Our purchasing office buys for a group of power network operators, who survey lines and carry instruments to sites without a runway. We invite bids for an electric, unmanned fixed-wing aircraft that takes off and lands vertically.

1. Payload: 10 kg, up to 250 × 150 × 90 mm, held by M4 screws spaced 80 × 100 mm. It must also fly empty, without ballast.
2. Mass: at most 23 kg ready to fly without payload, so 33 kg with it.
3. Flight: 60 minutes with the full payload, three of them in hover. Top speed 30 m/s.
4. Landing sites: it stands within a 4 m square, has 100 mm clear under the payload, and takes off and lands in 10 m/s of wind.
5. Power: 44.4 V, from the packs we already own and charge. Each is 22.2 V, 27 Ah, 2.45 kg and 210 × 90 × 65 mm.
6. Transport: by van, with no piece longer than 2.4 m. Two people make it ready in 10 minutes.
7. Weather: −10 to +40 °C in full sun, and IP44.
8. Safety: a control worked by hand stops all motors whatever the software does. It lies at least 500 mm from any propeller.
9. Spares: tender rules forbid us to depend on one supplier. Motors, propellers and servos must be types on open sale, and be changed with hand tools.
10. Quantity and price: 120 a year, at a price aim of €20,000 each without packs, tooling included.

# The design

**What the loads come to**

The parts add up to an estimated 27 kg with wiring, not 23. I therefore size wing, drives and power board for 37 kg with payload, or 363 N.

- Hover: 363/4 = 91 N a rotor.
- Gusts and pull-ups: I take 3.8 g, so each wing lifts 363 × 3.8/2 = 690 N.
- Uneven thrust: a boom's front rotor at its full 160 N (4.8 N m/0.030 m, on full packs) and the rear one idle twist the wing about its spar by 160 × 0.640 = 102 N m.

**Hover and cruise kept apart**

| Choice | Taken | Rejected, and why |
|---|---|---|
| Lift | Four fixed rotors and a pusher | Tilting rotors save a motor, but each tilt joint carries 160 N and one that sticks can lose the aircraft. A tail-sitter holds its wing broadside to the wind: 1.05 m² × 61 Pa × 1.2 = 77 N at 10 m/s |
| Payload place | Under the wing, 677 mm behind the nose | In the packs' place, 322 mm behind the nose, removing it moves the balance by 10 × 333/27 = 123 mm, a third of the root chord |
| Skins | Formed polycarbonate | Laminate is lighter, but 15 skins × 120 aircraft means 1,800 hand lay-ups a year, against the price aim |
| Packs | Four | Two leave 0.72 kWh after hover at 80% use, or 0.75 kW for 57 minutes. Moving 315 N at 25 m/s with a lift-to-drag ratio of 10 takes 0.79 kW before any losses |

A 3.5 m span leaves 250 mm each side in the landing square. With 1.05 m² of wing and a lift coefficient of 1.3, the stall comes near 21 m/s, clear of the 30 m/s top speed.

**Rotors around the wing**

The lift propellers are 660 mm across and the wing's chord at the booms is 344 mm, so the rotors must stand at least 1,004 mm apart. I use 1,190 mm, centred 655 mm behind the nose. Seen from above, the rear discs pass 14 mm behind the trailing edge.

The rotors lean outward by 4.5°. The side force acts 595 mm from the middle and adds 0.047 m of yaw lever to the 0.030 m from propeller torque. It costs 0.3% of the thrust.

| Axis | Needs | Has |
|---|---|---|
| Lift rotor | 944 W ideal/0.7 = 1,350 W; at 4,700 rpm, 2.7 N m | 3 N m continuous, 4.8 peak |
| Pusher | 363/10 = 36 N at 30 m/s | 31 to 45 N estimated; 3 N m continuous, 4.5 peak |
| Aileron | 0.30 N m at 20° | 0.7 N m continuous, 2 stall |
| Ruddervator | 0.19 N m at 25° | the same servo |

All motors drive directly, and the servo linkages are 1:1. Two 12 × 24 × 6 ball bearings in each motor take the thrust. At full throttle the pusher takes 54 to 65 A, which is 3.4 to 4.1 N m, so top speed is for short spells only.

**A wing that comes off**

Each wing slides onto a 30 × 26 carbon joiner and a 16 × 14 one, and two M4 screws lock it. With the lift centred 750 mm from the middle and the support at 95 mm, the main joiner bends by 690 × 0.655 = 452 N m. Over 1,155 mm³ that is 390 MPa, before relief from the wing's own weight. The tube supplier must certify strength well above this.

Two thirds of the outer sleeve's plies lie at 45° to carry the boom's twist.

The skins are only 0.5 mm thick. Rigid foam, poured into the open wing, keeps them from buckling, and can be inspected before the lower skin closes it.

**Booms, legs and payload**

A 30 × 27 carbon tube carries each boom. Its weakest section is the slot for the connector: 82 N m over 494 mm³ is 166 MPa. Two posts enter the wing and thumb screws hold them. The rear pocket has 1.75 mm of play each way, because 190 mm of nylon moves 190 × 0.0001 × 45 = 0.9 mm over 45 K.

The payload compartment hangs on two M4 pins. At 3.8 g the payload puts 186 N on each, or 24 MPa in shear over the thread's core. Bending governs: 186 × 6.3/3.04 = 385 MPa with the load at mid-eye, so the screws must be certified above that.

**Making 120 a year without costly moulds**

| Pieces | Material | Process, and what it asks |
|---|---|---|
| Fuselage, wing and boom skins, hatches | PC, 0.5 to 1.1 mm | Vacuum forming: split where the form is widest, no undercuts |
| Bulkheads, decks, ribs | Plywood, 3 mm | Laser: flat, with tabs and slots that locate |
| Tail, winglets, ailerons, legs, fin, wing blocks | PA12 | Nylon powder printing: hollow, with holes to empty the powder |
| Wing cores | Polyurethane foam | Poured: drafted channels |
| Motor clamps, boom and leg collars | Aluminium 6061-T6 | Milled along one profile |
| Motor plates, hinge lugs, horns, payload beam and yoke | Aluminium 6061-T6 | Laser; all but the lugs are then drilled |
| Firewall, tail ring | Aluminium 6061-T6 | Turned |
| Tail pins | Aluminium 7075-T6 | Sawn and drilled |
| Joiners, spars, booms, longerons | Carbon tube | Bought, cut to length |

Motors, controllers, propellers, servos, autopilot, radio and connectors are bought.

**Power that plugs in with the structure**

The packs form two series pairs in parallel. Hover draws 4 × 1,350/0.9/44.4 = 135 A. A power board above the payload bay fuses each wing at 150 A and the pusher at 100 A. Connectors at wing root and boom mate as the parts slide together. Their leads run in a channel behind the spar and inside the boom tube.

A latching button under the right winglet cuts the enable line of all five controllers. Two hoses link the nose probe to the airspeed sensor.

**Order of building and service**

1. Bulkheads, decks and longerons are bonded into a frame, and the taped shells close round it.
2. Wings and booms are built separately, each with its leads.
3. Each lift motor goes in on its plate with its controller, onto a waiting plug.
4. In the field the joiners, wings, booms and tail panels go on, then packs, payload and hatches.

The board comes out through the payload opening, the autopilot, radio and satellite receiver through the rear hatch, and each servo on its own tray.

**Check against the brief**

| Need | Verdict |
|---|---|
| 1 Payload | Room and fixing met: 105 mm under the beam, on a 300 × 170 mm floor with M4 nuts 80 × 100 mm apart. Flying empty shifts the balance by 10 × 22/27 = 8 mm: to be tested |
| 2 Mass | Missed: about 27 kg, and 37 kg loaded. Within 33 kg it carries 6 kg. All but the packs, 27 − 9.8 = 17 kg, must lose 4 kg before release; a weighed parts list has to show where, and lighter materials may break the price aim |
| 3 Flight | To be tested. For 60 minutes, cruise may draw 1.7 kW. Top speed is in doubt: at 31 N the pusher would miss the 36 N, and need another propeller or motor |
| 4 Sites | Square met: 3.50 × 2.27 m, with the front propellers pointing forward. Clearance met: 128 mm. Wind to be tested |
| 5 Packs | Voltage and fit met: 44.4 V, and packs 207 to 214 mm long fit. The buyer has yet to confirm that each gives 68 A in hover and 185 A for seconds |
| 6 Transport | Longest piece met: 2.16 m. Ten minutes to be tested |
| 7 Weather | IP44 missed: the 3 mm drain lets in a 1 mm wire, and needs a mesh. The rest to be tested. Hatches and the wing and boom connectors are sealed; payload compartment and firewall have plain joints, with a belly drain |
| 8 Hand control | Distance met: about 830 mm from the nearest disc. Stopping not shown: the controllers' makers must certify that the enable input works without software |
| 9 Spares | Hand tools met for propellers and the pusher motor. Lift motors and servos to be tested: they unscrew, but their leads must be reconnected (the lift motors' need plugs, which the model lacks), and the servos' drawn through the wing or tail panel. Second suppliers to be tested with samples |
| 10 Price | Not costed: parts, labour and tooling must be priced before release. Formed skins, laser-cut plywood and bought tubes serve it |

Trade-offs, and what stays open:

- Plastic skins add to the missed mass, but weigh only about 3 kg in all, so they alone can't win back the 4 kg.
- With four rotors, losing one ends the hover. The flight manual must therefore have the crew clear people from a circle under every planned hover. Its radius is the height, for a sideways throw, plus the drift of a fall in 10 m/s of wind: from 20 m, 20 + 10 × 2.0 = 40 m. Eight rotors would add about 2.7 kg. The choice is open until the buyer says whether its sites allow that circle.
- The upright pusher blade clears the ground by only 332 − 292 = 40 mm, so it must stand still on rough grass. The autopilot must be set to hold its throttle at zero until the aircraft is airborne, and again from well before touchdown; as its motor has no brake, whether the propeller then stands still in 10 m/s of wind is to be tested; if not, it needs a brake.
- The booms' lowest vibration is estimated near 8 Hz. A notch filter in the autopilot must keep it out of the controls, and be tuned to the frequency measured on the first aircraft.

The model doesn't have the 4 kg saving yet.

design.py (build123d, millimetres) builds the pieces and their assembly, and ends with product, the parts list, where each made piece names the folder of its shop programs. Its other words: bodies: what moves as one, the first standing still; joins: how the copies of a body hold; joints: a tree, each at 0 in the pose drawn; loops: pins that close a linkage; cables: drawn only; order: each copy with the way it comes from, and how far; show: about six seconds of the product at work; carries: the load of its use; yearly: how many are made in a year; spec: the ratings, loads, sizes and flows of such a product; drives: what moves each axis; tools: tool points with their payload; balances: it walks, flies, swims or balances. Part 1 of 4:

FILE: design.py
"""An electric lift-plus-cruise VTOL aircraft. x forward from the nose, y to the left wing, z up."""

import functools
import math
from collections import namedtuple

from build123d import *


BOND = 0.15  # glue line
SEAM = 0.09  # each formed half stops this far from its parting plane
PLY = 3
TAPE_W, TAPE_T, TAPE_GAP = 20, 0.2, 0.1  # glass tape, laid wet, laps every seam between formed skins from inside
UP = (Align.CENTER, Align.CENTER, Align.MIN)
DOWN = (Align.CENTER, Align.CENTER, Align.MAX)

# Fuselage. Rows: x, half width, bottom, top, height of the widest line, fullness (0 is an ellipse).
LENGTH = 1880
NOSE_Z, THRUST_Z, CONE_R = 227, 332, 38
CONE = (CONE_R, THRUST_Z - CONE_R, THRUST_Z + CONE_R, THRUST_Z, 0)
FUSELAGE = [(0, 7, NOSE_Z - 7, NOSE_Z + 7, NOSE_Z, 0), (-10, 37, 197, 261, NOSE_Z, 0), (-37, 69, 175, 293, 229, 0.1), (-80, 98, 158, 323, 233, 0.2),
            (-150, 125, 143, 354, 238, 0.3), (-240, 144, 135, 381, 244, 0.5), (-350, 155, 130, 399, 250, 0.75), (-480, 159, 128, 410, 255, 1),
            (-680, 159, 128, 414, 258, 1), (-850, 155, 128, 410, 261, 1), (-1000, 141, 136, 404, 266, 0.95), (-1190, 114, 168, 395, 279, 0.75),
            (-1370, 87, 211, 386, 297, 0.55), (-1530, 65, 246, 379, 312, 0.4), (-1680, 50, 272, 374, 323, 0.2), (-1800, 41, 289, 371, 330, 0.05),
            (-1855, *CONE), (-LENGTH, *CONE)]
SHELL = 1.1
INSIDE, UNDER_TAPE = SHELL + BOND, SHELL + TAPE_GAP + TAPE_T + BOND

# Openings, seen from the side: corners (x, z, radius).
FRONT_HATCH = [(-60, 440, 0), (-60, 376, 0), (-121, 270, 16), (-468, 324, 45), (-468, 440, 0)]
REAR_HATCH = [(-942, 430, 0), (-978, 330, 18), (-1268, 327, 45), (-1272, 430, 0)]
PAYLOAD_BAY = [(-499, 100, 0), (-848, 100, 0), (-848, 236, 55), (-499, 236, 55)]
HATCH_GAP = 0.6
HATCH_LIE = Rot(0, -9, 0)  # the front hatch and its frame are made with their lower edges level
LEDGE, BAND_DEPTH, LEDGE_DEPTH = 9, 4, 7.4  # the frame under each seam: width to each side, depth below the skin of its band and of its ledge
SEAL_W, SEAL_T, SEAL_DEPTH = 5, 6, 5.3  # foam tape under each hatch, squeezed by a third on that ledge; its push and 200 Pa of suction lift the rim by 1.1 at most
FRONT_BOW_XS, REAR_BOW_XS, BOW_H, KEEL_H, TONGUE = (-300, -428), (-1120, -1231), 22, 16, 5  # ribs in each hatch; the keel's tongue hooks under the frame
RIM_IN, FORE_BOW_H, RAIL_W, RAIL_START = 12, 30, 12, 7  # a fore bow, two rails and the aft bow frame each hatch, this far inside its opening
FRONT_HEEL, REAR_HEEL, HATCH_TILT = (-99, 0, 331), (-961, 0, 404), 4  # each hatch tilts about its tongue to come off
FRONT_KEY, REAR_KEY = (-440, 75), (-1244, 52)  # x, y; each key stands square to the skin
KEY_BOSS_D, KEY_BOSS_H, KEY_HOLE, PAINT_T = 10, 8, 4.5, 0.05  # the key's head clamps the painted hatch on a spacer under it
SILL_W, SILL_FOOT, SILL_PLAY = 25, 180, 1  # a band frames each side of the payload opening, down to the foot of its corners
SILL_RIB_T, SILL_RIB_H, SILL_RIB_FOOT = 2.5, 19, 227  # the rib along its upper edge
PAYLOAD_PIN, EYE_R = (-677, 160, 228), 6.5  # x, face of the eye, z
BEAM_T, BEAM_EYE_Y, BEAM_SHOULDER, PIN_D, PIN_HOLE = 10, 148, 20, 4, 4.2  # the load hangs from a beam by the two pins and a yoke
YOKE_T, YOKE_Y, YOKE_EYE, PAYLOAD_FLOOR, PAYLOAD_Z = 8, BEAM_EYE_Y - 0.3, 9, (300, 170), 150
PAYLOAD_NUTS, PAYLOAD_NUT_D = [(x, y) for x in (120, 40, -40, -120) for y in (50, -50)], 6  # for the load's M4 screws
DRAIN, DRAIN_D, LIMBER_R = (-640, 0, 128), 3, 4  # water runs through a notch in each frame to a hole in the belly
VENT_XS, VENT_Z, VENT_W, VENT_H = [-1626 - 14 * k for k in range(4)], 297, 7, 20
INLET_X, INLET_Z, INLET_D = -1181, 235, 10
DUCT_Y, DUCT_BEND, SCREEN_T = 52, 20, 0.5
ANTENNAS = [(-884, 413), (-1374, 390)]  # x, top of the plinth
ANTENNA_D, ANTENNA_H, ANTENNA_STUB = 64, 15, 8
SPINE_BOSS, SPINE_BOSS_D = (-692, 0, 417), 40  # x, y, top
PROBE_D, PROBE_OUT, PROBE_IN = 6, 158, 30
BUSH_D, BUSH_BORE, BUSH_FLANGE_D, BUSH_FLANGE, BUSH_RIM, BUSH_SHANK = 10, 6.1, 14, 5, 1.5, 12
NOSE_BLOCK = 7

# Inner frame. Bulkhead: front face, top edge, windows (z, width, height), the decks that key into it, longerons
Deck = namedtuple("Deck", "front rear z width tab_y")
Bulkhead = namedtuple("Bulkhead", "x top windows decks longerons")
STATIONS = (-150, -483, -864, -1297, -1497)
CONE_JOINT, CONE_GAP = STATIONS[3] - PLY / 2, 0.6  # the tail cone meets the body over the rear bulkhead
TAB = 24
BATTERY_FLOOR = Deck(STATIONS[0] - PLY, STATIONS[1], 175, 190, 24)
CENTRE_DECK = Deck(STATIONS[1] - PLY, STATIONS[2], 270, 216, 70)
AVIONICS_TRAY = Deck(STATIONS[2] - PLY, STATIONS[3], 270, 150, 24)
PHASE_LOW, PHASE_HIGH = 285, 350  # slots that carry the pusher's leads through the last two bulkheads
LONGERON_D, FRONT_LONGERON, REAR_LONGERON = 10, (108, 253), (32, 260)  # y, z
BULKHEADS = [Bulkhead(STATIONS[0], 263, [(218, 160, 58)], [BATTERY_FLOOR], [FRONT_LONGERON]),
             Bulkhead(STATIONS[1], 440, [(216, 250, 52), (296, 184, 32), (384, 110, 22)], [BATTERY_FLOOR, CENTRE_DECK], [FRONT_LONGERON]),
             Bulkhead(STATIONS[2], 440, [(196, 220, 96), (338, 186, 104)], [CENTRE_DECK, AVIONICS_TRAY], [FRONT_LONGERON, REAR_LONGERON]),
             Bulkhead(STATIONS[3], 440, [(228, 84, 34), (PHASE_LOW, 26, 6), (336, 112, 74)], [AVIONICS_TRAY], [REAR_LONGERON]),
             Bulkhead(STATIONS[4], 440, [(308, 92, 56), (PHASE_HIGH, 44, 7)], [], [REAR_LONGERON])]
BEARER_Y, BEARER_H = 52, 20
TRAY_BEARER_Y, TRAY_BEARER_TAB_XS, TRAY_SLOT_PLAY = 66, (-952, -1212), 0.6  # a bearer under each edge of the avionics tray keeps the autopilot from swaying on it
BOX_SIDE_Y, BOX_SIDE_TOP, BOX_TAB_XS = 95, 378, (-560, -790)
PACK, PACK_X = (210, 90, 65), -322  # a 6S 27 Ah pack and the middle of the stack
STRAP_XS, STRAP_W, STRAP_T = (PACK_X + 55, PACK_X - 55), 25, 1.5
STOP_H, STOP_W, STOP_NOTCH = 94, 236, (30, 76)  # the stops hold both tiers of packs, and hang on the longerons
PACK_PAD, PACK_PAD_YS, PACK_ROOM = (12, 12, 86), (74, 18, -18, -74), 9  # foam on the rear stop presses packs of 207 to 214 against the front one
ADAPTER, ADAPTER_Y, ADAPTER_Z, ADAPTER_PITCH = (22, 80, 22), 45, 345, 42  # each string's two sockets face forward from the front bulkhead, above the packs
ADAPTER_LUG_Z, PACK_PLUG, PACK_PLUG_NOSE = (ADAPTER[2] + 8) / 2, (30, 32, 16), (8, 29, 13)
ADAPTER_SCREWS = [(side * ADAPTER_Y, ADAPTER_Z + end * ADAPTER_LUG_Z) for side in (1, -1) for end in (1, -1)]
FLOOR_Z, DECK_Z = BATTERY_FLOOR.z + PLY, CENTRE_DECK.z + PLY

# Electronics: size and place (x, y, z of the base)
Unit = namedtuple("Unit", "size places turn", defaults=[0])
REGULATOR = Unit((56, 30, 15), [(-1016, 46, DECK_Z), (-1016, -46, DECK_Z)])
RECEIVER = Unit((66, 46, 16), [(-1115, 36, DECK_Z)])
RADIO = Unit((70, 42, 15), [(-1115, -36, DECK_Z)])
CRUISE_CONTROLLER, CRUISE_FINS = Unit((96, 52, 38), [(-1222, 0, DECK_Z)], 90), 16
FAN, FAN_T, FAN_SCREWS = 50, 15, [(x, y) for x in (20, -20) for y in (20, -20)]  # blows down through those fins
AIRSPEED_SENSOR = Unit((32, 22, 12), [(-178, 0, FLOOR_Z)], 90)
UNITS = [REGULATOR, RECEIVER, RADIO, CRUISE_CONTROLLER, AIRSPEED_SENSOR]
UNIT_LUG, LUG_NUT_D = (8, 9, 2), 4.5  # each unit is screwed from above by two lugs, into nuts in its deck
AUTOPILOT, AUTOPILOT_X, PAD_T = (94, 44, 30), -1020, 4
WHIP, WHIP_D, WHIP_L, WHIP_STUD = (-1138, 0, AVIONICS_TRAY.z), 9, 85, 6  # the radio's antenna hangs under the tray, inside the plastic belly
RUN_Y, RUN_Z = 66.5, 300  # cable runs along the avionics tray
SADDLES = [(-890, RUN_Y), (-890, -RUN_Y), (-1066, -RUN_Y)]
# The power board hangs face down over a window in the centre deck: its studs and fuses are reached, and it comes out, through the payload opening.
BOARD, BOARD_X, BOARD_Z, STANDOFF, BOARD_BEARER_W = (150, 130, 2.6), -578, 302, 12, 14
BOARD_HOLES = [(x, y) for x in (69, -69) for y in (59, -59)]
BOARD_COVER, COVER_SCREWS = (172, 162, 1), [(x, y) for x in (60, -60) for y in (74.5, -74.5)]
TERMINALS = {"A+": (62, -9), "B+": (62, 9), "A-": (62, -44), "B-": (62, 44), "left+": (-62, -46), "left-": (-62, -27), "right+": (-62, 46), "right-": (-62, 27),
             "cruise+": (-62, -9), "cruise-": (-62, 9), "avionics": (-30, -59), "servos": (-30, 59), "payload": (5, -59), "sense": (4, 0), "enable": (4, 18.5),
             "arming A": (-16, 10), "arming B": (-16, 27)}
PAYLOAD_SOCKET, PAYLOAD_SOCKET_D = (-696, 74, CENTRE_DECK.z), 12
# Blade connector at each wing root and pylon. Length, width, depth of its flange, of the socket's shell and of the plug's nose
PLUG, PLUG_SHELL, PLUG_NOSE, PLUG_BACK = (60, 20, 8), (44, 16, 12), (40, 12, 13), 14
PLUG_DEPTH, PLUG_GAP, PLUG_SEAL_T = PLUG[2] + PLUG_SHELL[2], 2, 3  # a foam seal between the flanges is squeezed by a third
PLUG_SCREWS, PLUG_EAR, PILOT, PILOT_L = [(25.5, 0), (-25.5, 0)], 1.8, 1.7, 6  # two sunk tapping screws hold each half, so that it can be changed

# Wing, in its own frame: x forward from the trailing edge, z square to the chord.
WING_TE, WING_Z, INCIDENCE = -906, 330, 2
WING = Location((WING_TE, 0, WING_Z), (0, -INCIDENCE, 0))
ROOT_Y, TIP_Y, ROOT_CHORD, TIP_CHORD = 160, 1605, 376, 268
THICKNESS, CAMBER, EDGE = 0.125, 0.035, 0.7  # EDGE: half the trailing edge of a sintered piece
SKIN, NOSE_FLAT = 0.5, 7
# Rows: leading edge, trailing edge, y, z, thickness, camber, roll.
WINGLET = [(TIP_CHORD, 0, TIP_Y + BOND, 0, THICKNESS, CAMBER, 0), (266, 0, 1648, 1, 0.115, 0.03, 6), (256, 0, 1683, 10, 0.1, 0.025, 24), (230, 0, 1710, 31, 0.09, 0.02, 45),
           (184, 0, 1729, 58, 0.085, 0.01, 58), (132, 0, 1741, 81, 0.08, 0, 62), (72, 0, 1747, 95, 0.08, 0, 64)]
WINGLET_WALL, ARMING_X, ARMING_PAD = 1.1, 150, 2.5  # the arming button is under the right winglet, 720 outside the nearest propeller; its lamp looks outward
BUTTON_D, BUTTON_HOLE, BUTTON_TRAVEL, BUTTON_PINS, LAMP_D, LAMP_L = 12, 12.4, 1.5, 5, 8, 10
ROOT_FAIRING = [(414, -66, 85, -1, 0.132, CAMBER, 0), (390, -22, 130, 0, 0.127, CAMBER, 0), (ROOT_CHORD, 0, ROOT_Y - BOND, 0, THICKNESS, CAMBER, 0)]
FENCE, FENCE_Y, FENCE_T = [(272, 33), (238, 52), (186, 33)], 154, 5  # a small fin on each root fairing
Tube = namedtuple("Tube", "x z d bore")
MAIN_JOINER = Tube(206, 11, 30, 26)
MAIN_SLEEVE, MIDDLE_SPAR, SPAR = (MAIN_JOINER._replace(d=d, bore=bore) for d, bore in [(32, 30.2), (30, 28), (20, 18)])
# Two thirds of the wing's sleeve are wound at 45 degrees, and take the boom's twist to the root. The rest lies lengthwise, and takes the bending from
# the middle spar, which is bonded 130 into it, to the joiner: 110 MPa at 3.8 g and 37 kg.
WING_SLEEVE = MAIN_SLEEVE._replace(d=35)
REAR_JOINER, REAR_SLEEVE, TIE_ROD = Tube(116, 9, 16, 14), Tube(116, 9, 18, 16.2), Tube(277, 12, 10, 8)
MAIN_REACH, REAR_REACH, TIE_REACH, SLEEVE_END, JOINER_FLOAT, BUFFER_T = 567, 560, 182, 700, 3, 4  # a foam buffer at each end centres the main joiner
MIDDLE_START, MIDDLE_END, SPAR_START, SPAR_END = MAIN_REACH + JOINER_FLOAT, 1000, 900, TIP_Y + 25  # the middle spars stop the joiner; the outer ones end in the winglets
RING_W, RING_D, RING_BORE = 8, MIDDLE_SPAR.bore - 0.1, SPAR.d + 0.1
RING_YS = (MIDDLE_START, SPAR_START, MIDDLE_END - RING_W)
SPIGOT = 15  # of the winglet
RIB_YS = (912, TIP_Y - SPIGOT - BOND - PLY)  # at each end of the aileron
LOOM, LOOM_WAY = (157, 11), (40, 15)  # x, z of the root connector, and its leads' way through the wing box
TROUGH_W, TROUGH_TOP, DRAFT, SERVO_ROOM = 30, 19.5, 4, 12  # the cable trough and the servo's room open to the core's underside
LEAD_WAY, LEAD_WAY_SIZE, LEAD_NOTCH = (149, 15.5), (14, 8), (29, 20.5)  # x, z and section of the way beyond the boom; the notch that lets the pylon's socket down with its leads
ROOT_BLOCK, SLEEVE_SEAT, LOCKS = 22, 5, [(TIE_ROD, 36), (REAR_JOINER, 26)]  # each lock screw: its tube and the top of its boss
LOCK_Y, REAR_SLEEVE_START = ROOT_Y + ROOT_BLOCK / 2, ROOT_Y + ROOT_BLOCK - SLEEVE_SEAT
LOCK_BOSS_D, LOCK_HOLE, LOCK_INSERT_Z = 9, 4.5, -5.4
ROOT_BAYS = [(36, 104), (227, 269), (285, 366)]  # x from, to: right through the root block
ROOT_WEB = 4  # closes the middle bay, so that the tie rod shares the boom's twist with the rear joiner
BOOM_BAYS, BAY_WALL, POWDER_HOLE = [(36, 106), (212, 328)], 2.4, 10  # x from, to: hollows in the boom block, which stays a closed box
POWDER_HOLES = [(59, 3.5), (96, 6), (241, 12), (300, 8)]  # x, z
AILERON_START, AILERON_CHORD, AILERON_Z, AILERON_R, END_GAP = RIB_YS[0] + PLY, 56, 4.6, 7.8, 2.5
AILERON_SPAN = TIP_Y - AILERON_START - 2 * END_GAP
AILERON_Y = (AILERON_START + TIP_Y) / 2
AILERON_HINGE = WING * Pos(AILERON_CHORD, AILERON_Y, AILERON_Z)
# Each lug: its place, and the play to each side. The two beside the horn locate the aileron; the others let it grow.
AILERON_LUGS = {-310: 2.5, -160: 2.5, -14: 0.3, 14: 0.3, 160: 2.5, 310: 2.5}
PEG_X, PEG_D, PEG_L = -28, 4, 7  # joins the aileron's halves, the whole being longer than the powder bed
SHROUD_X, WEB_X = AILERON_CHORD + 4, AILERON_CHORD + 10
WIRE_D, WIRE_POINT, LUG_T, LUG_R, LUG_FOOT = 2, 0.6, 2, 3, (8, 12)
WIRE_END, WIRE_LEG, WIRE_BEND = 1652 - AILERON_Y, 11, 3  # the dry wire pulls out through the winglet; a screw's head keeps its bent end
KEEPER = Pos(7, WIRE_END + 2.1, -WIRE_D / 2) * Rot(180, 0, 0)

# Servo linkage, in the frame of a hinge: a parallelogram of arm, rod and horn.
LEVER, SERVO_AHEAD, SERVO_DROP, SERVO_TILT = 24, 70, 3, 2.5
SERVO, SERVO_OFFSET, SERVO_LUGS = (36, 34, 12), 8, [(22, -14), (-22, -14)]
TRAY, TRAY_Y, TRAY_SEAT = (62, 58, 1.8), -17, -6.4
TRAY_SCREWS = [(x, TRAY_Y + y) for x in (27, -27) for y in (25, -25)]
ARM = Pos(SERVO_AHEAD, 0, -SERVO_DROP)
CASE = ARM * Rot(0, SERVO_TILT, 0)
BAY = CASE * Pos(-SERVO_OFFSET, 0, 0)
ROD_SLOPE, ROD_SPAN, ROD_LENGTH = math.degrees(math.atan2(SERVO_DROP, SERVO_AHEAD)), math.hypot(SERVO_DROP, SERVO_AHEAD), 40
HORN_EYE = Pos(0, 0, -LEVER) * Rot(0, ROD_SLOPE, 0)
ARM_EYE = HORN_EYE * Pos(ROD_SPAN, 0, 0) * Rot(0, 180, 0)
CLEVIS_W, CLEVIS_L, HORN_HOLE = 6.4, 22, 2.1

# Boom, in its own frame: the tube's axis is x, midway between the rotors. Boom, motors and leg lean outward together.
BOOM_X, BOOM_Y, BOOM_Z, CANT, ROTOR_X = -655, 592, 306, 4.5, 595
UPRIGHT = Pos(BOOM_X, BOOM_Y, BOOM_Z)
BOOM = UPRIGHT * Rot(-CANT, 0, 0)
ARM_ROWS, BOOM_HALF_H = [(470, 25), (505, 27), (535, 35), (560, 45), (580, 47)], 18  # x, half width
POD_R, POD_HALF_H, POD_BLEND = 61, 21, 20
BOOM_SKIN = 0.55
BOOM_TUBE, BOOM_BORE, BOOM_SEAT, SEAT_LEAD_IN, RING_R = 30, 27, 30.3, 0.5, 16.8
DOWEL_D, DOWEL_L, DOWEL_HOLE = 3, 6, 3.05  # one dowel places and clocks each collar and clamp on the tube
FORMER_XS, FORMER_W = (460, 260, -260, -460), 43  # their sides clear the seam's tape
BOOM_SCREWS = [(17, 66), (-173, 46)]  # x, top of the boss on the wing
POST, POST_TOP, POST_THREAD, BOSS_D, BOOM_BLOCK = (14, 28), 35, 12, 16, 36  # the posts are wide, to hold the boom against a side load on its leg
POST_PLAY = (0, 1.5)  # the front post places the boom; the rear one may stand this far either way, for 0.6 of scatter and 0.9 of heat and cold
BOOM_PLUG = (-94, BOOM_TUBE / 2 + BOND + PLUG[2])  # x, the plug's face
PLUG_CUP, TUBE_SLOT = 2.2, (PLUG[0] + 4.4, PLUG_SHELL[1] + 0.4)  # the pylon cups that plug, and reaches into the tube's slot for its screws
PYLON = [(170, 12, 14), (130, 20, 20.5), (105, 22, 28), (60, 22, 38), (-170, 22, 34), (-248, 21, 24), (-300, 12, 14)]  # x, half width, top
PYLON_ENDS, PYLON_END_R = (130, -265), 21  # it is cut off before it runs out to a feather edge
PYLON_WINDOWS = [(54, 40), (-28, 56), (-145, 28), (-208, 36)]  # x, length
LEG = [(195, 53, 0, -10, 0.15, 0, 90), (114, 33, 0, -300.3, 0.15, 0, 90)]
LEG_TONGUE, LEG_TONGUE_X, LEG_TONGUE_TIP, LEG_TONGUE_END = (20, 10), 140, 6, -85
FOOT, FOOT_FLANGE = (88, 16, 4), 2
PLATE_D, PLATE_Z, PLATE_T = 96.4, 17, 3
CLAMP_X, CLAMP_L, CLAMP_W, CLAMP_SHOULDER, CLAMP_SCREW_Y, CLAMP_HOLE = -31, 22, 53, 8, 23, 3.4
CLAMP_SCREWS = [(CLAMP_X + x, side * CLAMP_SCREW_Y) for x in (6, -6) for side in (1, -1)]
LIFT_CONTROLLER, CONTROLLER_X, CONTROLLER_LUG_Y, CONTROLLER_DROP, LEAD_SLOT_X = (40, 52, 15), 20, 30, 2.6, 31
LIFT_FINS, LIFT_FAN, LIFT_FAN_T = 9, 40, 10  # the controller's own fan lies under its fins, over a grille in the pod
GRILLE, GRILLE_W, POD_OUTLET, POD_OUTLET_SIZE = [(-15, 26), (-5, 36), (5, 36), (15, 26)], 7, (4, 33), (36, 8)  # x from the fan's axis, length; x, y
LIFT_PLUG, LIFT_PLUG_NOSE, LIFT_PLUG_X, LIFT_PLUG_Z = (16, 29, 12), (12, 25, 7), -9, 4.4  # a ledge of the controller comes down on it
LIFT_PLUG_RIB, CRADLE_PLAY, CRADLE_WALL, CRADLE_SPIGOT, CRADLE_BORE = 2, 0.3, 2.5, 8, 24  # it floats on two ribs in a cradle at the tube's mouth
PLATE_THREADS = [*CLAMP_SCREWS, (CONTROLLER_X, CONTROLLER_LUG_Y), (CONTROLLER_X, -CONTROLLER_LUG_Y)]
TUBE_REACH, CLAMP_XS = ROTOR_X + CLAMP_X + CLAMP_L / 2, (ROTOR_X + CLAMP_X, -ROTOR_X - CLAMP_X)
DOWEL_XS = (*(x for x, _ in BOOM_SCREWS), LEG_TONGUE_X, *CLAMP_XS)
PODS = [BOOM * Pos(ROTOR_X, 0, 0), BOOM * Pos(-ROTOR_X, 0, 0) * Rot(0, 0, 180)]
BLADE_ANGLES = (84, 83, 91, 88)  # front left, rear left, front right, rear right

# Motors: bell diameter, base diameter, magnet ring from and to, top of the cap, propeller seat, its diameter, bolt circle, slots, poles.
Motor = namedtuple("Motor", "d base low high cap seat seat_d bolts slots poles")
LIFT_MOTOR, CRUISE_MOTOR = Motor(95, 52, 5, 21, 25, 28, 32, 40, 24, 28), Motor(75, 70, 7, 52, 60, 82, 30, 44, 12, 14)
BEARING, MOTOR_BASE_T = (12, 24, 6), 6  # 6901
HUB_D, LIFT_HUB, CRUISE_HUB, PILOT_D, PROP_BOLTS, CAP_T = 40, 12, 18, 10, 23, 3
# Blade rows: radius, chord, thickness, angle. 26 x 8.5 inch and 23 x 12 inch.
LIFT_BLADE = [(13, 24, 0.4, 0), (38, 30, 0.28, 10), (70, 55, 0.12, 20), (105, 67, 0.09, 18), (170, 60, 0.08, 11.5), (250, 44, 0.08, 8), (310, 30, 0.08, 6.5), (330, 18, 0.09, 6)]
CRUISE_BLADE = [(12, 26, 0.55, 0), (36, 32, 0.42, 22), (75, 42, 0.2, 33), (125, 51, 0.12, 22), (190, 41, 0.1, 14.5), (255, 26, 0.1, 11), (283, 18, 0.1, 10), (292, 10, 0.14, 9.5)]
FIREWALL_T, FIREWALL_L, FIREWALL_D, FIREWALL_BORE, FIREWALL_HOLE, FIREWALL_SCREW_Z = 3, 20, 69.4, 62, 22, -13
FIREWALL_LEAD, FIREWALL_LEAD_D, LEAD_IN = (22.5, 0), 14, 0.8
TAIL_RING_D, TAIL_RING_BORE, TAIL_RING_L, TAIL_RING_HOLE = 2 * (CONE_R - INSIDE), 69.5, 24, 3.1  # bonded in the cone; the firewall's screws seat on it
FIREWALL = Location((-LENGTH - SEAM - FIREWALL_T, 0, THRUST_Z), (0, -90, 0))

# Tail panel, in its own frame: y along the panel from the fuselage's middle.
TAIL_Z, DIHEDRAL, HINGE_SWEEP = 317, 33.5, 7.5
TAIL = Location((0, 0, TAIL_Z), (DIHEDRAL, 0, 0))
TAIL_PANEL = [(le, te, y, 0, 0.1, 0, 0) for le, te, y in [(-1506, -1785, 30), (-1672, -1847, 500), (-1692, -1853, 545), (-1722, -1856, 570), (-1788, -1858, 586)]]
TAIL_WALL, TAIL_RIBS = 1.2, (138, 260, 370, 478)
RUDDER_CHORD, RUDDER_R, RUDDER_SPAN, RUDDER_LUGS, RUDDER_HORN = 52, 5.6, 424, {-40: 0.3, 90: 0.3}, -96
RUDDER_HINGE = Pos(-1768, 296, 0) * Rot(0, 0, HINGE_SWEEP)
RUDDER_WIRE = (-247, 224)  # the dry wire is shut in by the fuselage
TAIL_PINS, TAIL_PIN_D, TAIL_PIN_SPAN, TAIL_LOCK_Y = [(-1570, 13), (-1688, 11.2)], 12, (10, 134), 80  # x, top of the lock screw's boss
TAIL_PIN_BORE, TAIL_PIN_SOLID = 8, 10  # each pin is drilled from both ends, to this far from its lock screw
TAIL_SPAR, TAIL_SPAR_D, TAIL_SPAR_LENGTH = Pos(-1600, 64, 0) * Rot(0, 0, 15), 14, 435
TAIL_PLUG_X, TAIL_PLUG_Y, TAIL_PLUG_D, TAIL_PLUG_L, TAIL_FORMER_W = -1640, 62, 10, 18, 18
FIN = [(le, te, 0, z, 0.09, 0, 90) for le, te, z in [(-1516, -1788, 300), (-1613, -1808, 167), (-1703, -1826, 50), (-1750, -1833, FOOT[2] + FOOT_FLANGE)]]
FIN_PIN_SPAN = (170, 303)


# ---------------------------------------------------------------- outer forms

def block(x0, x1, y0, y1, z0, z1):
    return Solid.make_box(abs(x1 - x0), abs(y1 - y0), abs(z1 - z0), Plane((min(x0, x1), min(y0, y1), min(z0, z1))))


def rod(d, start, end):
    way = Vector(end) - Vector(start)
    return Solid.make_cylinder(d / 2, way.length, Plane(start, z_dir=way))


def spanwise(tube, extra, y0, y1):
    """A cylinder on the axis of one of the wing's tubes, larger than it by extra."""
    return rod(tube.d + extra, (tube.x, y0, tube.z), (tube.x, y1, tube.z))


def fair(sections):
    """A smooth loft that never overshoots its sections. Each section is a closed chain of Bezier curves."""
    flat = [[v for curve in section for point in curve for v in point] for section in sections]
    steps = [math.dist(a, b) for a, b in zip(flat, flat[1:])]
    rates = [[(v - u) / h for u, v in zip(a, b)] for a, b, h in zip(flat, flat[1:], steps)]
    inner = [[3 * (g + h) / ((g + 2 * h) / p + (2 * g + h) / q) if p * q > 1e-12 else 0 for p, q in zip(a, b)] for a, b, g, h in zip(rates, rates[1:], steps, steps[1:])]
    slopes, faces = [rates[0], *inner, rates[-1]], []
    for k, h in enumerate(steps):
        net = [flat[k], [v + s * h / 3 for v, s in zip(flat[k], slopes[k])], [v - s * h / 3 for v, s in zip(flat[k + 1], slopes[k + 1])], flat[k + 1]] if inner else flat
        at = 0
        for curve in sections[0]:
            faces.append(Face.make_bezier_surface([[tuple(row[at + 3 * i:at + 3 * i + 3]) for i in range(len(curve))] for row in net]))
            at += 3 * len(curve)
    caps = [Face(Wire([Edge.make_bezier(*curve) for curve in sections[k]])) for k in (0, -1)]
    return Solid(Shell(faces + caps)).fix()


def oval(x, half, bottom, top, widest, full):
    """A section across x, fuller below its widest line than above it."""
    above, below = 0.552 + 0.07 * full, 0.552 + 0.16 * full
    quarters = ((1, top, 1, above), (1, bottom, -1, below), (-1, bottom, 1, below), (-1, top, -1, above))
    return [[(x, side * half * a, widest + (z - widest) * b) for a, b in [(0, 1), (k, 1), (1, k), (1, 0)][::way]] for side, z, way, k in quarters]


def half_foil(chord, thickness, camber, side, wall=0.0, nose=1.0, edge=EDGE):
    """The upper (side 1) or lower (-1) surface of an aerofoil, as two curves from the leading edge back, set in by wall."""
    crest, high = (chord * (0.3 + camber), chord * (thickness / 2 + camber)) if side > 0 else (chord * (0.3 - 3.6 * camber), chord * (thickness / 2 - 0.85 * camber))
    tail, lead = chord - crest, wall * nose
    front = [(lead, 0), (lead, 0.55 * high - wall), (0.38 * crest + lead / 2, high - wall), (crest, high - wall)]
    back = [front[-1], (crest + 0.33 * tail, high - wall), (crest + 0.7 * tail, 0.45 * high + edge / 2 - wall), (chord, edge - wall)]
    return [[(a, side * b) for a, b in curve] for curve in (front, back)]


def shortened(curve, share):
    """The first share of a Bezier curve."""
    points = []
    while curve:
        points.append(curve[0])
        curve = [tuple(u + (v - u) * share for u, v in zip(a, b)) for a, b in zip(curve, curve[1:])]
    return points


def foil(le, te, y, z, thickness, camber, roll, wall=0.0, reach=1.0, nose=1.0, edge=EDGE):
    """An aerofoil section, rolled about its chord. With wall it is the room inside, which ends bluntly at reach."""
    (a, b), (c, d) = (half_foil(le - te, thickness, camber, side, wall, nose, edge) for side in (1, -1))
    b, d, turn = shortened(b, reach), shortened(d, reach), math.radians(roll)
    return [[(le - u, y - v * math.sin(turn), z + v * math.cos(turn)) for u, v in curve] for curve in (a, b, [b[-1], d[-1]], d[::-1], c[::-1])]


def surface(rows, wall=0.0, reach=1.0, nose=1.0, edge=EDGE):
    return fair([foil(*row, wall, reach, nose, edge) for row in rows])


@functools.cache
def fuselage(wall=0.0):
    """The fuselage's outer form, or the room wall inside it, which runs out at the tail."""
    rows = [(-wall, *FUSELAGE[0][1:])]
    for before, row, after in zip(FUSELAGE, FUSELAGE[1:-2], FUSELAGE[2:]):
        side, bottom, top = (wall * math.hypot(1, (after[i] - before[i]) / (after[0] - before[0])) for i in (1, 2, 3))
        rows.append((row[0], row[1] - side, row[2] + bottom, row[3] - top, row[4], row[5] * (1 + wall / row[1])))
    cone = (CONE_R - wall, THRUST_Z - CONE_R + wall, THRUST_Z + CONE_R - wall, THRUST_Z, 0)
    return fair([oval(*row) for row in [*rows, (FUSELAGE[-2][0], *cone), (-LENGTH - 2 * bool(wall), *cone)]])


def chord_at(y):
    return ROOT_CHORD + (TIP_CHORD - ROOT_CHORD) * (y - ROOT_Y) / (TIP_Y - ROOT_Y)


@functools.cache
def wing(wall=0.0, reach=1.0):
    ends = (ROOT_Y - 5, TIP_Y + 5) if wall else (ROOT_Y, TIP_Y)
    return surface([(chord_at(y), 0, y, 0, THICKNESS, CAMBER, 0) for y in ends], wall, reach, edge=SKIN)  # the two skins meet at the trailing edge


def wing_nose(depth):
    """All that lies less than depth behind the leading edge."""
    with BuildPart() as nose:
        with BuildSketch():
            Polygon(*[(chord_at(y) - depth, y) for y in (TIP_Y + 10, ROOT_Y - 10)], (400, ROOT_Y - 10), (400, TIP_Y + 10), align=None)
        extrude(amount=40, both=True)
    return nose.part


@functools.cache
def wing_room():
    return wing(SKIN + BOND, 0.9) - wing_nose(NOSE_FLAT)


def wing_form(side):
    """The inside of the upper or lower wing skin, carried on past the chord plane."""
    sections = []
    for y in (ROOT_Y - 8, TIP_Y + 8):
        chord = chord_at(y)
        front, back = half_foil(chord, THICKNESS, CAMBER, side, SKIN, edge=SKIN)
        skirt = [back[-1], (chord + 1, -7 * side), (0, -7 * side), front[0]]
        sections.append([[(chord - u, y, v) for u, v in curve] for curve in (front, back, *zip(skirt, skirt[1:]))])
    return fair(sections)


@functools.cache
def boom_arm(wall=0.0):
    def section(x, half):
        quarters = ((1, 1, 1), (1, -1, -1), (-1, -1, 1), (-1, 1, -1))
        return [[(x, s * (half - wall) * a, t * (BOOM_HALF_H - wall) * b) for a, b in [(0, 1), (0.74, 1), (1, 0.74), (1, 0)][::way]] for s, t, way in quarters]
    return fair([section(-x, half) for x, half in ARM_ROWS[::-1]] + [section(*row) for row in ARM_ROWS])


@functools.cache
def boom(wall=0.0):
    """The arm with a round pod at each end."""
    with BuildPart() as pod:
        with BuildSketch(Plane.XZ):
            SlotOverall(2 * (POD_R - wall), 2 * (POD_HALF_H - wall))
            split(bisect_by=Plane.YZ)
        revolve(axis=Axis.Z)
    with BuildPart() as form:
        add(boom_arm(wall))
        add([Pos(ROTOR_X, 0, 0) * pod.part, Pos(-ROTOR_X, 0, 0) * Rot(0, 0, 180) * pod.part])
        fillet(form.edges().filter_by(GeomType.BSPLINE).filter_by(lambda edge: 0 < abs(edge.center().X) - (ROTOR_X - POD_R) < 30), POD_BLEND + wall)
    return form.part


def side_outline(corners, grow=0.0):
    """A face in the x-z plane through rounded corners, grown all round."""
    with BuildSketch() as outline:
        Polygon(*[(x, z) for x, z, _ in corners], align=None)
        for x, z, radius in corners:
            if radius:
                fillet(outline.vertices().sort_by_distance((x, z, 0))[0], radius)
        if grow:
            offset(amount=grow, kind=Kind.INTERSECTION)
    return Plane.XZ * outline.face()


def opening(corners, grow=0.0):
    """That outline, drawn right through the fuselage."""
    return Solid.extrude(Pos(0, -200, 0) * side_outline(corners, grow), (0, 400, 0))


def slice_of(body, plane):
    return (body & Face.make_rect(4000, 4000, plane)).faces()[0]


def mirrored(part):
    with BuildPart() as other:
        add(mirror(part, Plane.XZ, mode=Mode.PRIVATE))
    return other.part


def across(place):
    """The same place on the right-hand side."""
    plane, flip = Plane(place), lambda v: (v.X, -v.Y, v.Z)
    return Plane(flip(plane.origin), flip(plane.x_dir), flip(plane.z_dir)).location


def both(place, turn=Rot()):
    """Left and right. A piece that isn't symmetric in y is turned over by turn on the right."""
    return [place, across(place) * turn]


def each_side(places, turn=Rot()):
    return [*places, *(across(place) * turn for place in places)]


def bolt_circle(d, count=4, start=45):
    return [(d / 2 * math.cos(math.radians(start + 360 * k / count)), d / 2 * math.sin(math.radians(start + 360 * k / count))) for k in range(count)]


# ---------------------------------------------------------------- fuselage

def wing_holes(loom):
    """Where the wing's tubes and its loom cross the fuselage: x, z, width, height."""
    spots = [(t.x, t.z, t.d + 2 * BOND, t.d + 2 * BOND) for t in (MAIN_SLEEVE, REAR_SLEEVE, TIE_ROD)] + [(*LOOM, *loom)]
    return [((WING * Pos(x, 0, z)).position.X, (WING * Pos(x, 0, z)).position.Z, w, h) for x, z, w, h in spots]


def side_holes():
    """The small openings that are routed in each fuselage half, as faces in the x-z plane."""
    with BuildSketch() as holes:
        for x, z, width, height in [*wing_holes([size + 3 for size in PLUG_SHELL[:2]]), (INLET_X, INLET_Z, INLET_D, INLET_D)]:
            with Locations((x, z)):
                Circle(width / 2) if width == height else SlotOverall(width, height)
        with Locations(*[(x, VENT_Z) for x in VENT_XS]):
            SlotOverall(VENT_H, VENT_W, rotation=90)
    return [Plane.XZ * face for face in holes.faces()]


@functools.cache
def skin_place(x, y, side):
    """On the fuselage's top (side 1) or belly (-1), with z pointing out of the skin."""
    at, normal = max(fuselage().find_intersection_points(Axis((x, y, 0), (0, 0, 1))), key=lambda hit: side * hit[0].Z)
    return Plane(at, (side * normal.Z, 0, -side * normal.X), (normal.X, normal.Y * bool(y), normal.Z)).location


def drilled_holes():
    """The holes that are drilled in the left half: a point outside, the way in, diameter, depth."""
    inward = -Plane(TAIL).y_dir
    holes = [((TAIL * Pos(x, 75, 0)).position, inward, d + 2 * BOND, 35) for x, d in [*((x, TAIL_PIN_D) for x, _ in TAIL_PINS), (TAIL_PLUG_X, TAIL_PLUG_D)]]
    holes += [(Vector(x, 0, z), Vector(0, 0, -1), ANTENNA_STUB + 2, 14) for x, z in ANTENNAS]
    holes += [(Vector(TAIL_PINS[1][0], 0, 266), Vector(0, 0, 1), TAIL_PIN_D + 2 * BOND, 18), (Vector(2, 0, NOSE_Z), Vector(-1, 0, 0), BUSH_D + 2 * BOND, 10)]
    return holes + [((p * Pos(0, 0, 2)).position, -Plane(p).z_dir, 6.5, 7) for p in FIREWALL_SCREWS if p.position.Y > 0]


FIREWALL_SCREWS = [FIREWALL * Rot(0, 0, 45 + 90 * k) * Pos(TAIL_RING_D / 2, 0, FIREWALL_SCREW_Z) * Rot(0, 90, 0) for k in range(4)]


@functools.cache
def left_shell(front, rear):
    with BuildPart() as half:
        add(fuselage())
        add(block(front, rear, SEAM, 200, 0, 500), mode=Mode.INTERSECT)
        add(fuselage(SHELL), mode=Mode.SUBTRACT)
        add([opening(corners) for corners in (FRONT_HATCH, REAR_HATCH, PAYLOAD_BAY)], mode=Mode.SUBTRACT)
        add([Solid.extrude(face, (0, 200, 0)) for face in side_holes()], mode=Mode.SUBTRACT)
        add([rod(d, at, at + way * depth) for at, way, d, depth in drilled_holes()], mode=Mode.SUBTRACT)
    return half.part


def make_left_fuselage_half():
    return left_shell(10, CONE_JOINT + CONE_GAP / 2)


def make_right_fuselage_half():
    return mirrored(make_left_fuselage_half())


def make_left_cone_half():
    return left_shell(CONE_JOINT - CONE_GAP / 2, -LENGTH - 10)


def make_right_cone_half():
    return mirrored(make_left_cone_half())


def layer(within, outer, inner):
    """What lies within a solid, between two depths below the fuselage's skin."""
    return (fuselage(outer) & within) - fuselage(inner)


def seam_tape(front, rear, side):
    """A length of tape on the spine's (side 1) or the belly's (-1) seam, between the openings"""
    with BuildPart() as tape:
        add(layer(block(front, rear, -TAPE_W / 2, TAPE_W / 2, 100, 450), SHELL + TAPE_GAP, SHELL + TAPE_GAP + TAPE_T).solids().sort_by(Axis.Z)[-(side > 0)])
        add([opening(FRONT_HATCH, LEDGE + 1), opening(REAR_HATCH, LEDGE + 1), opening(PAYLOAD_BAY, 1)], mode=Mode.SUBTRACT)
        add([rod(d, at, at + way * depth) for at, way, d, depth in drilled_holes() if abs(at.Y) < 1], mode=Mode.SUBTRACT)
    return tape.part


def make_cone_tape():
    return layer(block(CONE_JOINT + TAPE_W / 2, CONE_JOINT - TAPE_W / 2, -200, 200, 100, 450), SHELL + TAPE_GAP, SHELL + TAPE_GAP + TAPE_T)


@functools.cache
def between_tapes():
    """What passes sideways between the tapes on spine and belly."""
    return Solid.extrude(Pos(0, TAPE_W / 2 - 200, 0) * slice_of(fuselage(UNDER_TAPE), Plane.XZ.offset(TAPE_W / 2)), (0, 400, 0))


def key_places(key):
    return both(skin_place(*key, 1))


def hatch_frame(corners, key):
    """A band that is bonded under the skin round an opening, and steps down under the hatch"""
    seat = -INSIDE - KEY_BOSS_H
    with BuildPart() as frame:
        add([layer(opening(corners, outer) - opening(corners, -LEDGE), INSIDE, depth) for outer, depth in [(LEDGE, BAND_DEPTH), (3, LEDGE_DEPTH)]])
        add(opening(corners, 0.5) - fuselage(SEAL_DEPTH), mode=Mode.SUBTRACT)
        for place in key_places(key):
            add(fuselage(SEAL_DEPTH + 0.4) & (place * block(-24, -8, -8, 8, seat - 7, 5)))
            add(place * block(-20, 7, -6, 6, seat - 7, seat))
            add(place * rod(5, (0, 0, seat), (0, 0, seat - 8)), mode=Mode.SUBTRACT)  # M4 insert
    return frame.part


def hatch_seal(corners):
    return layer(opening(corners, 0.5 + SEAL_W - LEDGE) - opening(corners, 0.5 - LEDGE), INSIDE, INSIDE + SEAL_T)


def hatch(corners, key):
    with BuildPart() as cover:
        add(layer(opening(corners, -HATCH_GAP), 0, SHELL))
        with Locations(*key_places(key)):
            Cylinder(KEY_HOLE / 2, 8, mode=Mode.SUBTRACT)
    return cover.part


def levelled(part):
    with BuildPart() as lying:
        add(HATCH_LIE * part)
    return lying.part


def make_front_hatch():
    return levelled(hatch(FRONT_HATCH, FRONT_KEY))


def make_rear_hatch():
    return hatch(REAR_HATCH, REAR_KEY)


def make_front_hatch_frame():
    return levelled(hatch_frame(FRONT_HATCH, FRONT_KEY))


def make_rear_hatch_frame():
    return hatch_frame(REAR_HATCH, REAR_KEY)


def hatch_bow(corners, x):
    """Ends at the rails, and holds the hatch's sides in against the seal"""
    section = slice_of(fuselage(INSIDE), Plane.YZ.offset(x + PLY / 2 if x > WING_TE else x - PLY / 2))
    section = Pos(x - section.center().X, 0, 0) * section
    with BuildPart() as bow:
        extrude(section, PLY / 2, both=True)
        extrude(Pos(0, 0, -BOW_H) * section, PLY, both=True, mode=Mode.SUBTRACT)
        split(bisect_by=Plane.XY.offset((bow.part - over_rails(corners)).bounding_box().max.Z))
    return bow.part


def rim_place(corners, edge):
    """Inside a hatch's front or lower edge: x runs along it from their corner, z into the hatch."""
    before, corner, after = (Vector(x, 0, z) for x, z, _ in corners[-4:-1])
    along, side = (before - corner, 1) if edge == "front" else (after - corner, -1)
    return Plane(corner, along, along.cross(Vector(0, side, 0))).offset(RIM_IN).location


def over_rails(corners):
    return rim_place(corners, "lower") * block(-100, 500, -200, 200, PLY + BOND, 200)


def rim_section(corners, edge):
    """The fuselage's inside, as far as it is clear through a sheet of plywood at that place."""
    under, over = (Pos(0, 0, -z) * slice_of(rim_place(corners, edge).inverse() * fuselage(INSIDE), Plane.XY.offset(z)) for z in (0, PLY))
    return under & over

def hatch_fore_bow(corners):
    """Stiffens the hatch's front edge; the keel lies in its slot"""
    section = rim_section(corners, "front")
    crown = section.bounding_box().max.X
    with BuildPart() as bow:
        extrude(section, PLY, dir=(0, 0, 1))
        extrude(Pos(-FORE_BOW_H, 0, 0) * section, 2 * PLY, both=True, mode=Mode.SUBTRACT)
        split(bisect_by=Plane.YZ.offset((bow.part - rim_place(corners, "front").inverse() * over_rails(corners)).bounding_box().max.X))
        with Locations((crown, 0, 0)):
            Box(2 * (KEEL_H + PLY), PLY + BOND, 4 * PLY, mode=Mode.SUBTRACT)
    return bow.part


def hatch_rail(corners, aft_x):
    """Stiffens a lower edge of the hatch, from the fore bow to the aft one"""
    section, on_top = rim_section(corners, "lower"), Plane(rim_place(corners, "lower") * Pos(0, 0, PLY))
    with BuildPart() as rail:
        extrude(section, PLY, dir=(0, 0, 1))
        extrude(Pos(0, -RAIL_W, 0) * section, 2 * PLY, both=True, mode=Mode.SUBTRACT)
        add(block(RAIL_START, (aft_x - PLY / 2 - on_top.origin.X) / on_top.x_dir.X, 0, 200, 0, PLY), mode=Mode.INTERSECT)
    return rail.part


def hatch_keel(corners, bow_x):
    """Runs forward from the bow under the hatch's spine, and ends in a tongue under the frame"""
    skin, ledge = (Pos(0, -PLY / 2, 0) * slice_of(fuselage(depth), Plane.XZ.offset(-PLY / 2)) for depth in (INSIDE, LEDGE_DEPTH + 0.1))
    with BuildPart() as keel:
        extrude((skin & side_outline(corners, -LEDGE - 1.5)) + ledge, PLY / 2, both=True)
        extrude(Pos(0, 0, -KEEL_H) * skin, PLY, both=True, mode=Mode.SUBTRACT)
        add(opening(corners, TONGUE - LEDGE) & block(bow_x + PLY / 2, 0, -PLY, PLY, 290, 450), mode=Mode.INTERSECT)
    return keel.part


def make_front_hatch_bow():
    return hatch_bow(FRONT_HATCH, FRONT_BOW_XS[0])


def make_front_hatch_aft_bow():
    return hatch_bow(FRONT_HATCH, FRONT_BOW_XS[1])


def make_front_hatch_fore_bow():
    return hatch_fore_bow(FRONT_HATCH)


def make_front_hatch_rail():
    return hatch_rail(FRONT_HATCH, FRONT_BOW_XS[1])


def make_rear_hatch_bow():
    return hatch_bow(REAR_HATCH, REAR_BOW_XS[0])


def make_rear_hatch_aft_bow():
    return hatch_bow(REAR_HATCH, REAR_BOW_XS[1])


def make_rear_hatch_fore_bow():
    return hatch_fore_bow(REAR_HATCH)


def make_rear_hatch_rail():
    return hatch_rail(REAR_HATCH, REAR_BOW_XS[1])


def make_front_hatch_keel():
    return hatch_keel(FRONT_HATCH, FRONT_BOW_XS[0])


def make_rear_hatch_keel():
    return hatch_keel(REAR_HATCH, REAR_BOW_XS[0])


@functools.cache
def make_left_vent_screen():
    return layer(block(VENT_XS[0] + 9, VENT_XS[-1] - 9, 10, 70, VENT_Z - VENT_H / 2 - 4, VENT_Z + VENT_H / 2 + 4), INSIDE, INSIDE + SCREEN_T)


def eye_notch():
    """The notch in each side of the payload compartment that the beam's eye stands in, as a face in the x-z plane."""
    with BuildSketch() as notch:
        with Locations((PAYLOAD_PIN[0], PAYLOAD_PIN[2] - EYE_R - HATCH_GAP - 1.5)):
            RectangleRounded(BEAM_T + 2 * HATCH_GAP, 22, 3, align=(Align.CENTER, Align.MIN))
    return Plane.XZ * notch.face()


def make_payload_compartment():
    with BuildPart() as tub:
        add(layer(opening(PAYLOAD_BAY, -HATCH_GAP), 0, SHELL))
        extrude(eye_notch(), 200, both=True, mode=Mode.SUBTRACT)
        with Locations(DRAIN):
            Cylinder(DRAIN_D / 2, 8, mode=Mode.SUBTRACT)
    return tub.part


@functools.cache
def make_left_payload_sill():
    """Is bonded under the skin, and carries the belly's thrust past the opening. Its rib passes over the beam"""
    x, _, z = PAYLOAD_PIN
    front, rear = CENTRE_DECK.front - SILL_PLAY, CENTRE_DECK.rear + SILL_PLAY
    band, rib = ((opening(PAYLOAD_BAY, SILL_W) - opening(PAYLOAD_BAY, inner)) & block(front, rear, 0, 200, foot, CENTRE_DECK.z)
                 for inner, foot in [(0.5, SILL_FOOT), (SILL_W - SILL_RIB_T, SILL_RIB_FOOT)])
    with BuildPart() as sill:
        add(fuselage(INSIDE) & band)
        add([fuselage(BAND_DEPTH) & (band - rib), Pos(0, -SILL_RIB_H, 0) * fuselage(INSIDE)], mode=Mode.SUBTRACT)
        with Locations((x, 0, z + BEAM_SHOULDER + 2 * SILL_PLAY)):
            Box(BEAM_T + 2 * SILL_PLAY, 400, 40, align=DOWN, mode=Mode.SUBTRACT)
    return sill.part


def make_right_payload_sill():
    return mirrored(make_left_payload_sill())


def make_payload_beam():
    """Lies under the centre deck on the longerons, and ends in an eye for each pin"""
    x, y, z = PAYLOAD_PIN
    with BuildPart() as beam:
        with BuildSketch(Plane.YZ):
            Polygon((0, CENTRE_DECK.z - 12), (80, CENTRE_DECK.z - 12), (98, z + 9), (BEAM_EYE_Y, z + 9), (BEAM_EYE_Y, z - EYE_R), (y, z - EYE_R), (y, z + EYE_R),
                    (BEAM_EYE_Y + 8, z + EYE_R), (BEAM_EYE_Y + 8, z + BEAM_SHOULDER), (115, CENTRE_DECK.z), (0, CENTRE_DECK.z), align=None)
            with Locations(FRONT_LONGERON):
                Circle((LONGERON_D + BOND) / 2, mode=Mode.SUBTRACT)
            mirror(about=Plane.YZ)
        extrude(amount=BEAM_T / 2, both=True)
        add(rod(PIN_HOLE, (0, -y, z), (0, y, z)), mode=Mode.SUBTRACT)
    return beam.part


def limber(frame):
    """The notch at the lowest point of a frame that stands across x."""
    box = frame.bounding_box()
    return rod(2 * LIMBER_R, (box.min.X - 1, 0, box.min.Z), (box.max.X + 1, 0, box.min.Z))


def payload_former(x):
    """Carries one end of the compartment's floor. Its forks cup the longerons, so that the compartment can't rock on its pins"""
    (y, z), seat = FRONT_LONGERON, PAYLOAD_FLOOR[1] / 2 + 3
    with BuildPart() as former:
        extrude(slice_of(fuselage(INSIDE), Plane.YZ.offset(x - PLY / 2)), PLY, dir=(1, 0, 0))
        with BuildSketch(Plane.YZ.offset(x)):
            side = [(seat, PAYLOAD_Z), (y - 11, PAYLOAD_Z + 9), (y - 11, z), (y + 11, z), (150, 222), (200, 222), (200, 500)]
            Polygon(*side, *[(-a, b) for a, b in side[::-1]], align=None)
            with Locations((y, z), (-y, z)):
                Circle(LONGERON_D / 2 + 0.3)
        extrude(amount=PLY, both=True, mode=Mode.SUBTRACT)
        add(limber(former.part), mode=Mode.SUBTRACT)
    return former.part


def make_front_payload_former():
    return payload_former(PAYLOAD_PIN[0] + PAYLOAD_FLOOR[0] / 2 - 15)


def make_rear_payload_former():
    return payload_former(PAYLOAD_PIN[0] - PAYLOAD_FLOOR[0] / 2 + 15)


def make_payload_yoke():
    x, y, z = PAYLOAD_PIN
    with BuildPart() as yoke:
        extrude(Pos(-x, 0, 0) * slice_of(fuselage(INSIDE), Plane.YZ.offset(x - YOKE_T / 2)), YOKE_T, dir=(1, 0, 0))
        add([block(-10, 10, -200, 200, z + 6, 500), *(block(-10, 10, side * YOKE_Y, side * 200, z - 9, 500) for side in (1, -1))], mode=Mode.SUBTRACT)
        with BuildSketch(Plane.YZ):
            with BuildLine():
                seat, leg = PAYLOAD_FLOOR[1] / 2 + 3, YOKE_Y - YOKE_EYE
                Polyline((leg, z - 16), (leg, z + 10), (0, z + 10), (0, PAYLOAD_Z), (seat, PAYLOAD_Z))
                ThreePointArc((seat, PAYLOAD_Z), (125, 177), (leg, z - 16))
            make_face()
            mirror(about=Plane.YZ)
        extrude(amount=YOKE_T, both=True, mode=Mode.SUBTRACT)
        chamfer(yoke.edges().filter_by(Axis.X).group_by(Axis.Z)[-1].filter_by(lambda edge: abs(edge.center().Y) > YOKE_Y - 1), 1)
        add(limber(yoke.part), mode=Mode.SUBTRACT)
        add(rod(PIN_D, (0, -y, z), (0, y, z)), mode=Mode.SUBTRACT)  # M4
    return yoke.part


def make_payload_floor():
    with BuildPart() as floor:
        with BuildSketch():
            RectangleRounded(*PAYLOAD_FLOOR, 12)
            with Locations(*PAYLOAD_NUTS):
                Circle(PAYLOAD_NUT_D / 2 + 0.05, mode=Mode.SUBTRACT)
            with GridLocations(130, PAYLOAD_FLOOR[1] - 24, 2, 2):  # for the load's straps
                SlotOverall(STRAP_W + 5, 4, mode=Mode.SUBTRACT)
        extrude(amount=PLY)
    return floor.part


def bulkhead(k):
    x, top, windows, decks, longerons = BULKHEADS[k]
    narrow = x if k < 2 else x - PLY
    outline = Pos(x - PLY - narrow, 0, 0) * slice_of(fuselage(UNDER_TAPE if x == STATIONS[3] else INSIDE), Plane.YZ.offset(narrow))
    clear = slice_of(between_tapes(), Plane.YZ.offset(narrow)).bounding_box()
    with BuildPart() as plate:
        extrude(outline, PLY, dir=(1, 0, 0))
        add(block(x + 5, x - 5, -200, 200, clear.min.Z, min(top, clear.max.Z)), mode=Mode.INTERSECT)
        with BuildSketch(Plane.YZ.offset(x - PLY)):
            for z, width, height in windows:
                with Locations((0, z)):
                    RectangleRounded(width, height, 0.45 * height)
            for deck in decks:
                with Locations((deck.tab_y, deck.z + PLY / 2), (-deck.tab_y, deck.z + PLY / 2)):
                    Rectangle(TAB + BOND, PLY + BOND)
            with Locations(*[(side * y, z) for y, z in longerons for side in (1, -1)]):
                Circle((LONGERON_D + BOND) / 2)
            if x == STATIONS[1]:
                with Locations(*ADAPTER_SCREWS):
                    Circle(LUG_NUT_D / 2 + 0.05)
        extrude(amount=PLY, mode=Mode.SUBTRACT)
        add(limber(plate.part), mode=Mode.SUBTRACT)
    return plate.part


def make_nose_bulkhead():
    return bulkhead(0)


def make_front_bulkhead():
    return bulkhead(1)


def make_middle_bulkhead():
    return bulkhead(2)


def make_rear_bulkhead():
    return bulkhead(3)


def make_cone_bulkhead():
    return bulkhead(4)


def unit_screws(unit):
    reach = (unit.size[0] + UNIT_LUG[0]) / 2
    return [(x, y + end * reach, z) if unit.turn else (x + end * reach, y, z) for x, y, z in unit.places for end in (1, -1)]


def deck(of, windows=(), slots=(), holes=()):
    """A plywood deck with two tabs at each end. Windows and slots: x, y, length, width. Holes: x, y, diameter."""
    middle, length = (of.front + of.rear) / 2, of.front - of.rear
    screws = [(x, y, LUG_NUT_D + 0.1) for unit in UNITS for x, y, z in unit_screws(unit) if z == of.z + PLY and of.rear < x < of.front]
    with BuildPart() as plate:
        with BuildSketch(Plane.XY.offset(of.z)):
            with Locations((middle, 0)):
                Rectangle(length, of.width)
            with Locations((middle, of.tab_y), (middle, -of.tab_y)):
                Rectangle(length + 2 * PLY, TAB)
            for x, y, long, wide in windows:
                with Locations((x, y)):
                    RectangleRounded(long, wide, 10, mode=Mode.SUBTRACT)
            for x, y, long, wide in slots:
                with Locations((x, y)):
                    Rectangle(long, wide, mode=Mode.SUBTRACT)
            for x, y, d in [*holes, *screws]:
                with Locations((x, y)):
                    Circle(d / 2, mode=Mode.SUBTRACT)
        extrude(amount=PLY)
    return plate.part


STOP_XS = [PACK_X + PACK[0] / 2 + PLY / 2, PACK_X - PACK[0] / 2 - PACK_ROOM - PLY / 2]


def make_battery_floor():
    notches = [(x, side * (PACK[1] + 5.5), STRAP_W + 2, 11) for x in STRAP_XS for side in (1, -1)]
    return deck(BATTERY_FLOOR, [(PACK_X, 0, 170, 70)], notches + [(x, side * 70, PLY + BOND, TAB + BOND) for x in STOP_XS for side in (1, -1)])


def make_centre_deck():
    slots = [(x, side * BOX_SIDE_Y, TAB + BOND, PLY + BOND) for x in BOX_TAB_XS for side in (1, -1)]
    holes = [*((BOARD_X + x, y, LUG_NUT_D + 0.1) for x, y in COVER_SCREWS), (*PAYLOAD_SOCKET[:2], PAYLOAD_SOCKET_D + 0.1)]
    return deck(CENTRE_DECK, [(-779, 0, 134, 150), (BOARD_X, 0, BOARD[0] + 5, BOARD[1] + 5)], slots, holes)


def make_avionics_tray():
    windows = [(-920, 0, 80, 90), (-1222, 0, 36, 70), (-1272, 0, 30, 100)]
    slots = [(x, side * TRAY_BEARER_Y, TAB + TRAY_SLOT_PLAY, PLY + TRAY_SLOT_PLAY) for x in TRAY_BEARER_TAB_XS for side in (1, -1)]
    return deck(AVIONICS_TRAY, windows, slots, holes=[*((INLET_X, side * DUCT_Y, 12) for side in (1, -1)), (*WHIP[:2], WHIP_STUD + 0.4)])


def make_floor_bearer():
    with BuildPart() as bearer:
        with BuildSketch(Plane.XZ):
            with Locations(((BATTERY_FLOOR.front + BATTERY_FLOOR.rear) / 2, BATTERY_FLOOR.z)):
                Rectangle(BATTERY_FLOOR.front - BATTERY_FLOOR.rear, BEARER_H, align=(Align.CENTER, Align.MAX))
            with Locations(*[(x, BATTERY_FLOOR.z) for x in STRAP_XS]):
                RectangleRounded(STRAP_W + 4, 6, 1.5, mode=Mode.SUBTRACT)
        extrude(amount=PLY / 2, both=True)
    return bearer.part


def make_tray_bearer():
    with BuildPart() as bearer:
        with BuildSketch(Plane.XZ):
            with Locations(((AVIONICS_TRAY.front + AVIONICS_TRAY.rear) / 2, AVIONICS_TRAY.z)):
                Rectangle(AVIONICS_TRAY.front - AVIONICS_TRAY.rear, BEARER_H, align=(Align.CENTER, Align.MAX))
            with Locations(*[(x, AVIONICS_TRAY.z) for x in TRAY_BEARER_TAB_XS]):
                Rectangle(TAB, 2 * PLY)
        extrude(amount=PLY / 2, both=True)
    return bearer.part


def make_battery_stop():
    """The packs' leads lift out of its notches"""
    y, z = FRONT_LONGERON
    with BuildPart() as stop:
        with BuildSketch(Plane.YZ) as outline:
            side = [(PACK[1], 0), (STOP_W / 2, z - FLOOR_Z - 12), (STOP_W / 2, STOP_H)]
            Polygon(*side, *[(-a, b) for a, b in side[::-1]], align=None)
            fillet(outline.vertices().group_by(Axis.Y)[-1], 10)
            with Locations((70, 0), (-70, 0)):
                Rectangle(TAB, 2 * PLY)
            with Locations((0, STOP_H)), GridLocations(PACK[1], 0, 2, 1):
                RectangleRounded(STOP_NOTCH[0], 2 * STOP_NOTCH[1], 10, mode=Mode.SUBTRACT)
            with Locations((y, z - FLOOR_Z), (-y, z - FLOOR_Z)):
                Circle((LONGERON_D + BOND) / 2, mode=Mode.SUBTRACT)
        extrude(amount=PLY / 2, both=True)
    return stop.part


def make_battery_pad():
    """Its sloping top leads a pack in"""
    thick, wide, high = PACK_PAD
    with BuildPart() as pad:
        with BuildSketch(Plane.XZ):
            Polygon((0, 0), (thick, 0), (thick, high - 16), (thick / 2, high), (0, high), align=None)
        extrude(amount=wide / 2, both=True)
    return pad.part


def make_board_bearer():
    with BuildPart() as bearer:  # spans the wing box
        with BuildSketch():
            Rectangle(BOARD_BEARER_W, 2 * BOX_SIDE_Y + 2 * PLY)
            with Locations(*[(0, y) for _, y in BOARD_HOLES[:2]]):
                Circle(1.7, mode=Mode.SUBTRACT)
        extrude(amount=PLY)
    return bearer.part


def make_board_cover():
    with BuildPart() as cover:  # keeps fingers and the load off the board's studs
        with BuildSketch():
            RectangleRounded(*BOARD_COVER[:2], 10)
            with Locations(*COVER_SCREWS):
                Circle(1.7, mode=Mode.SUBTRACT)
        extrude(amount=BOARD_COVER[2])
    return cover.part
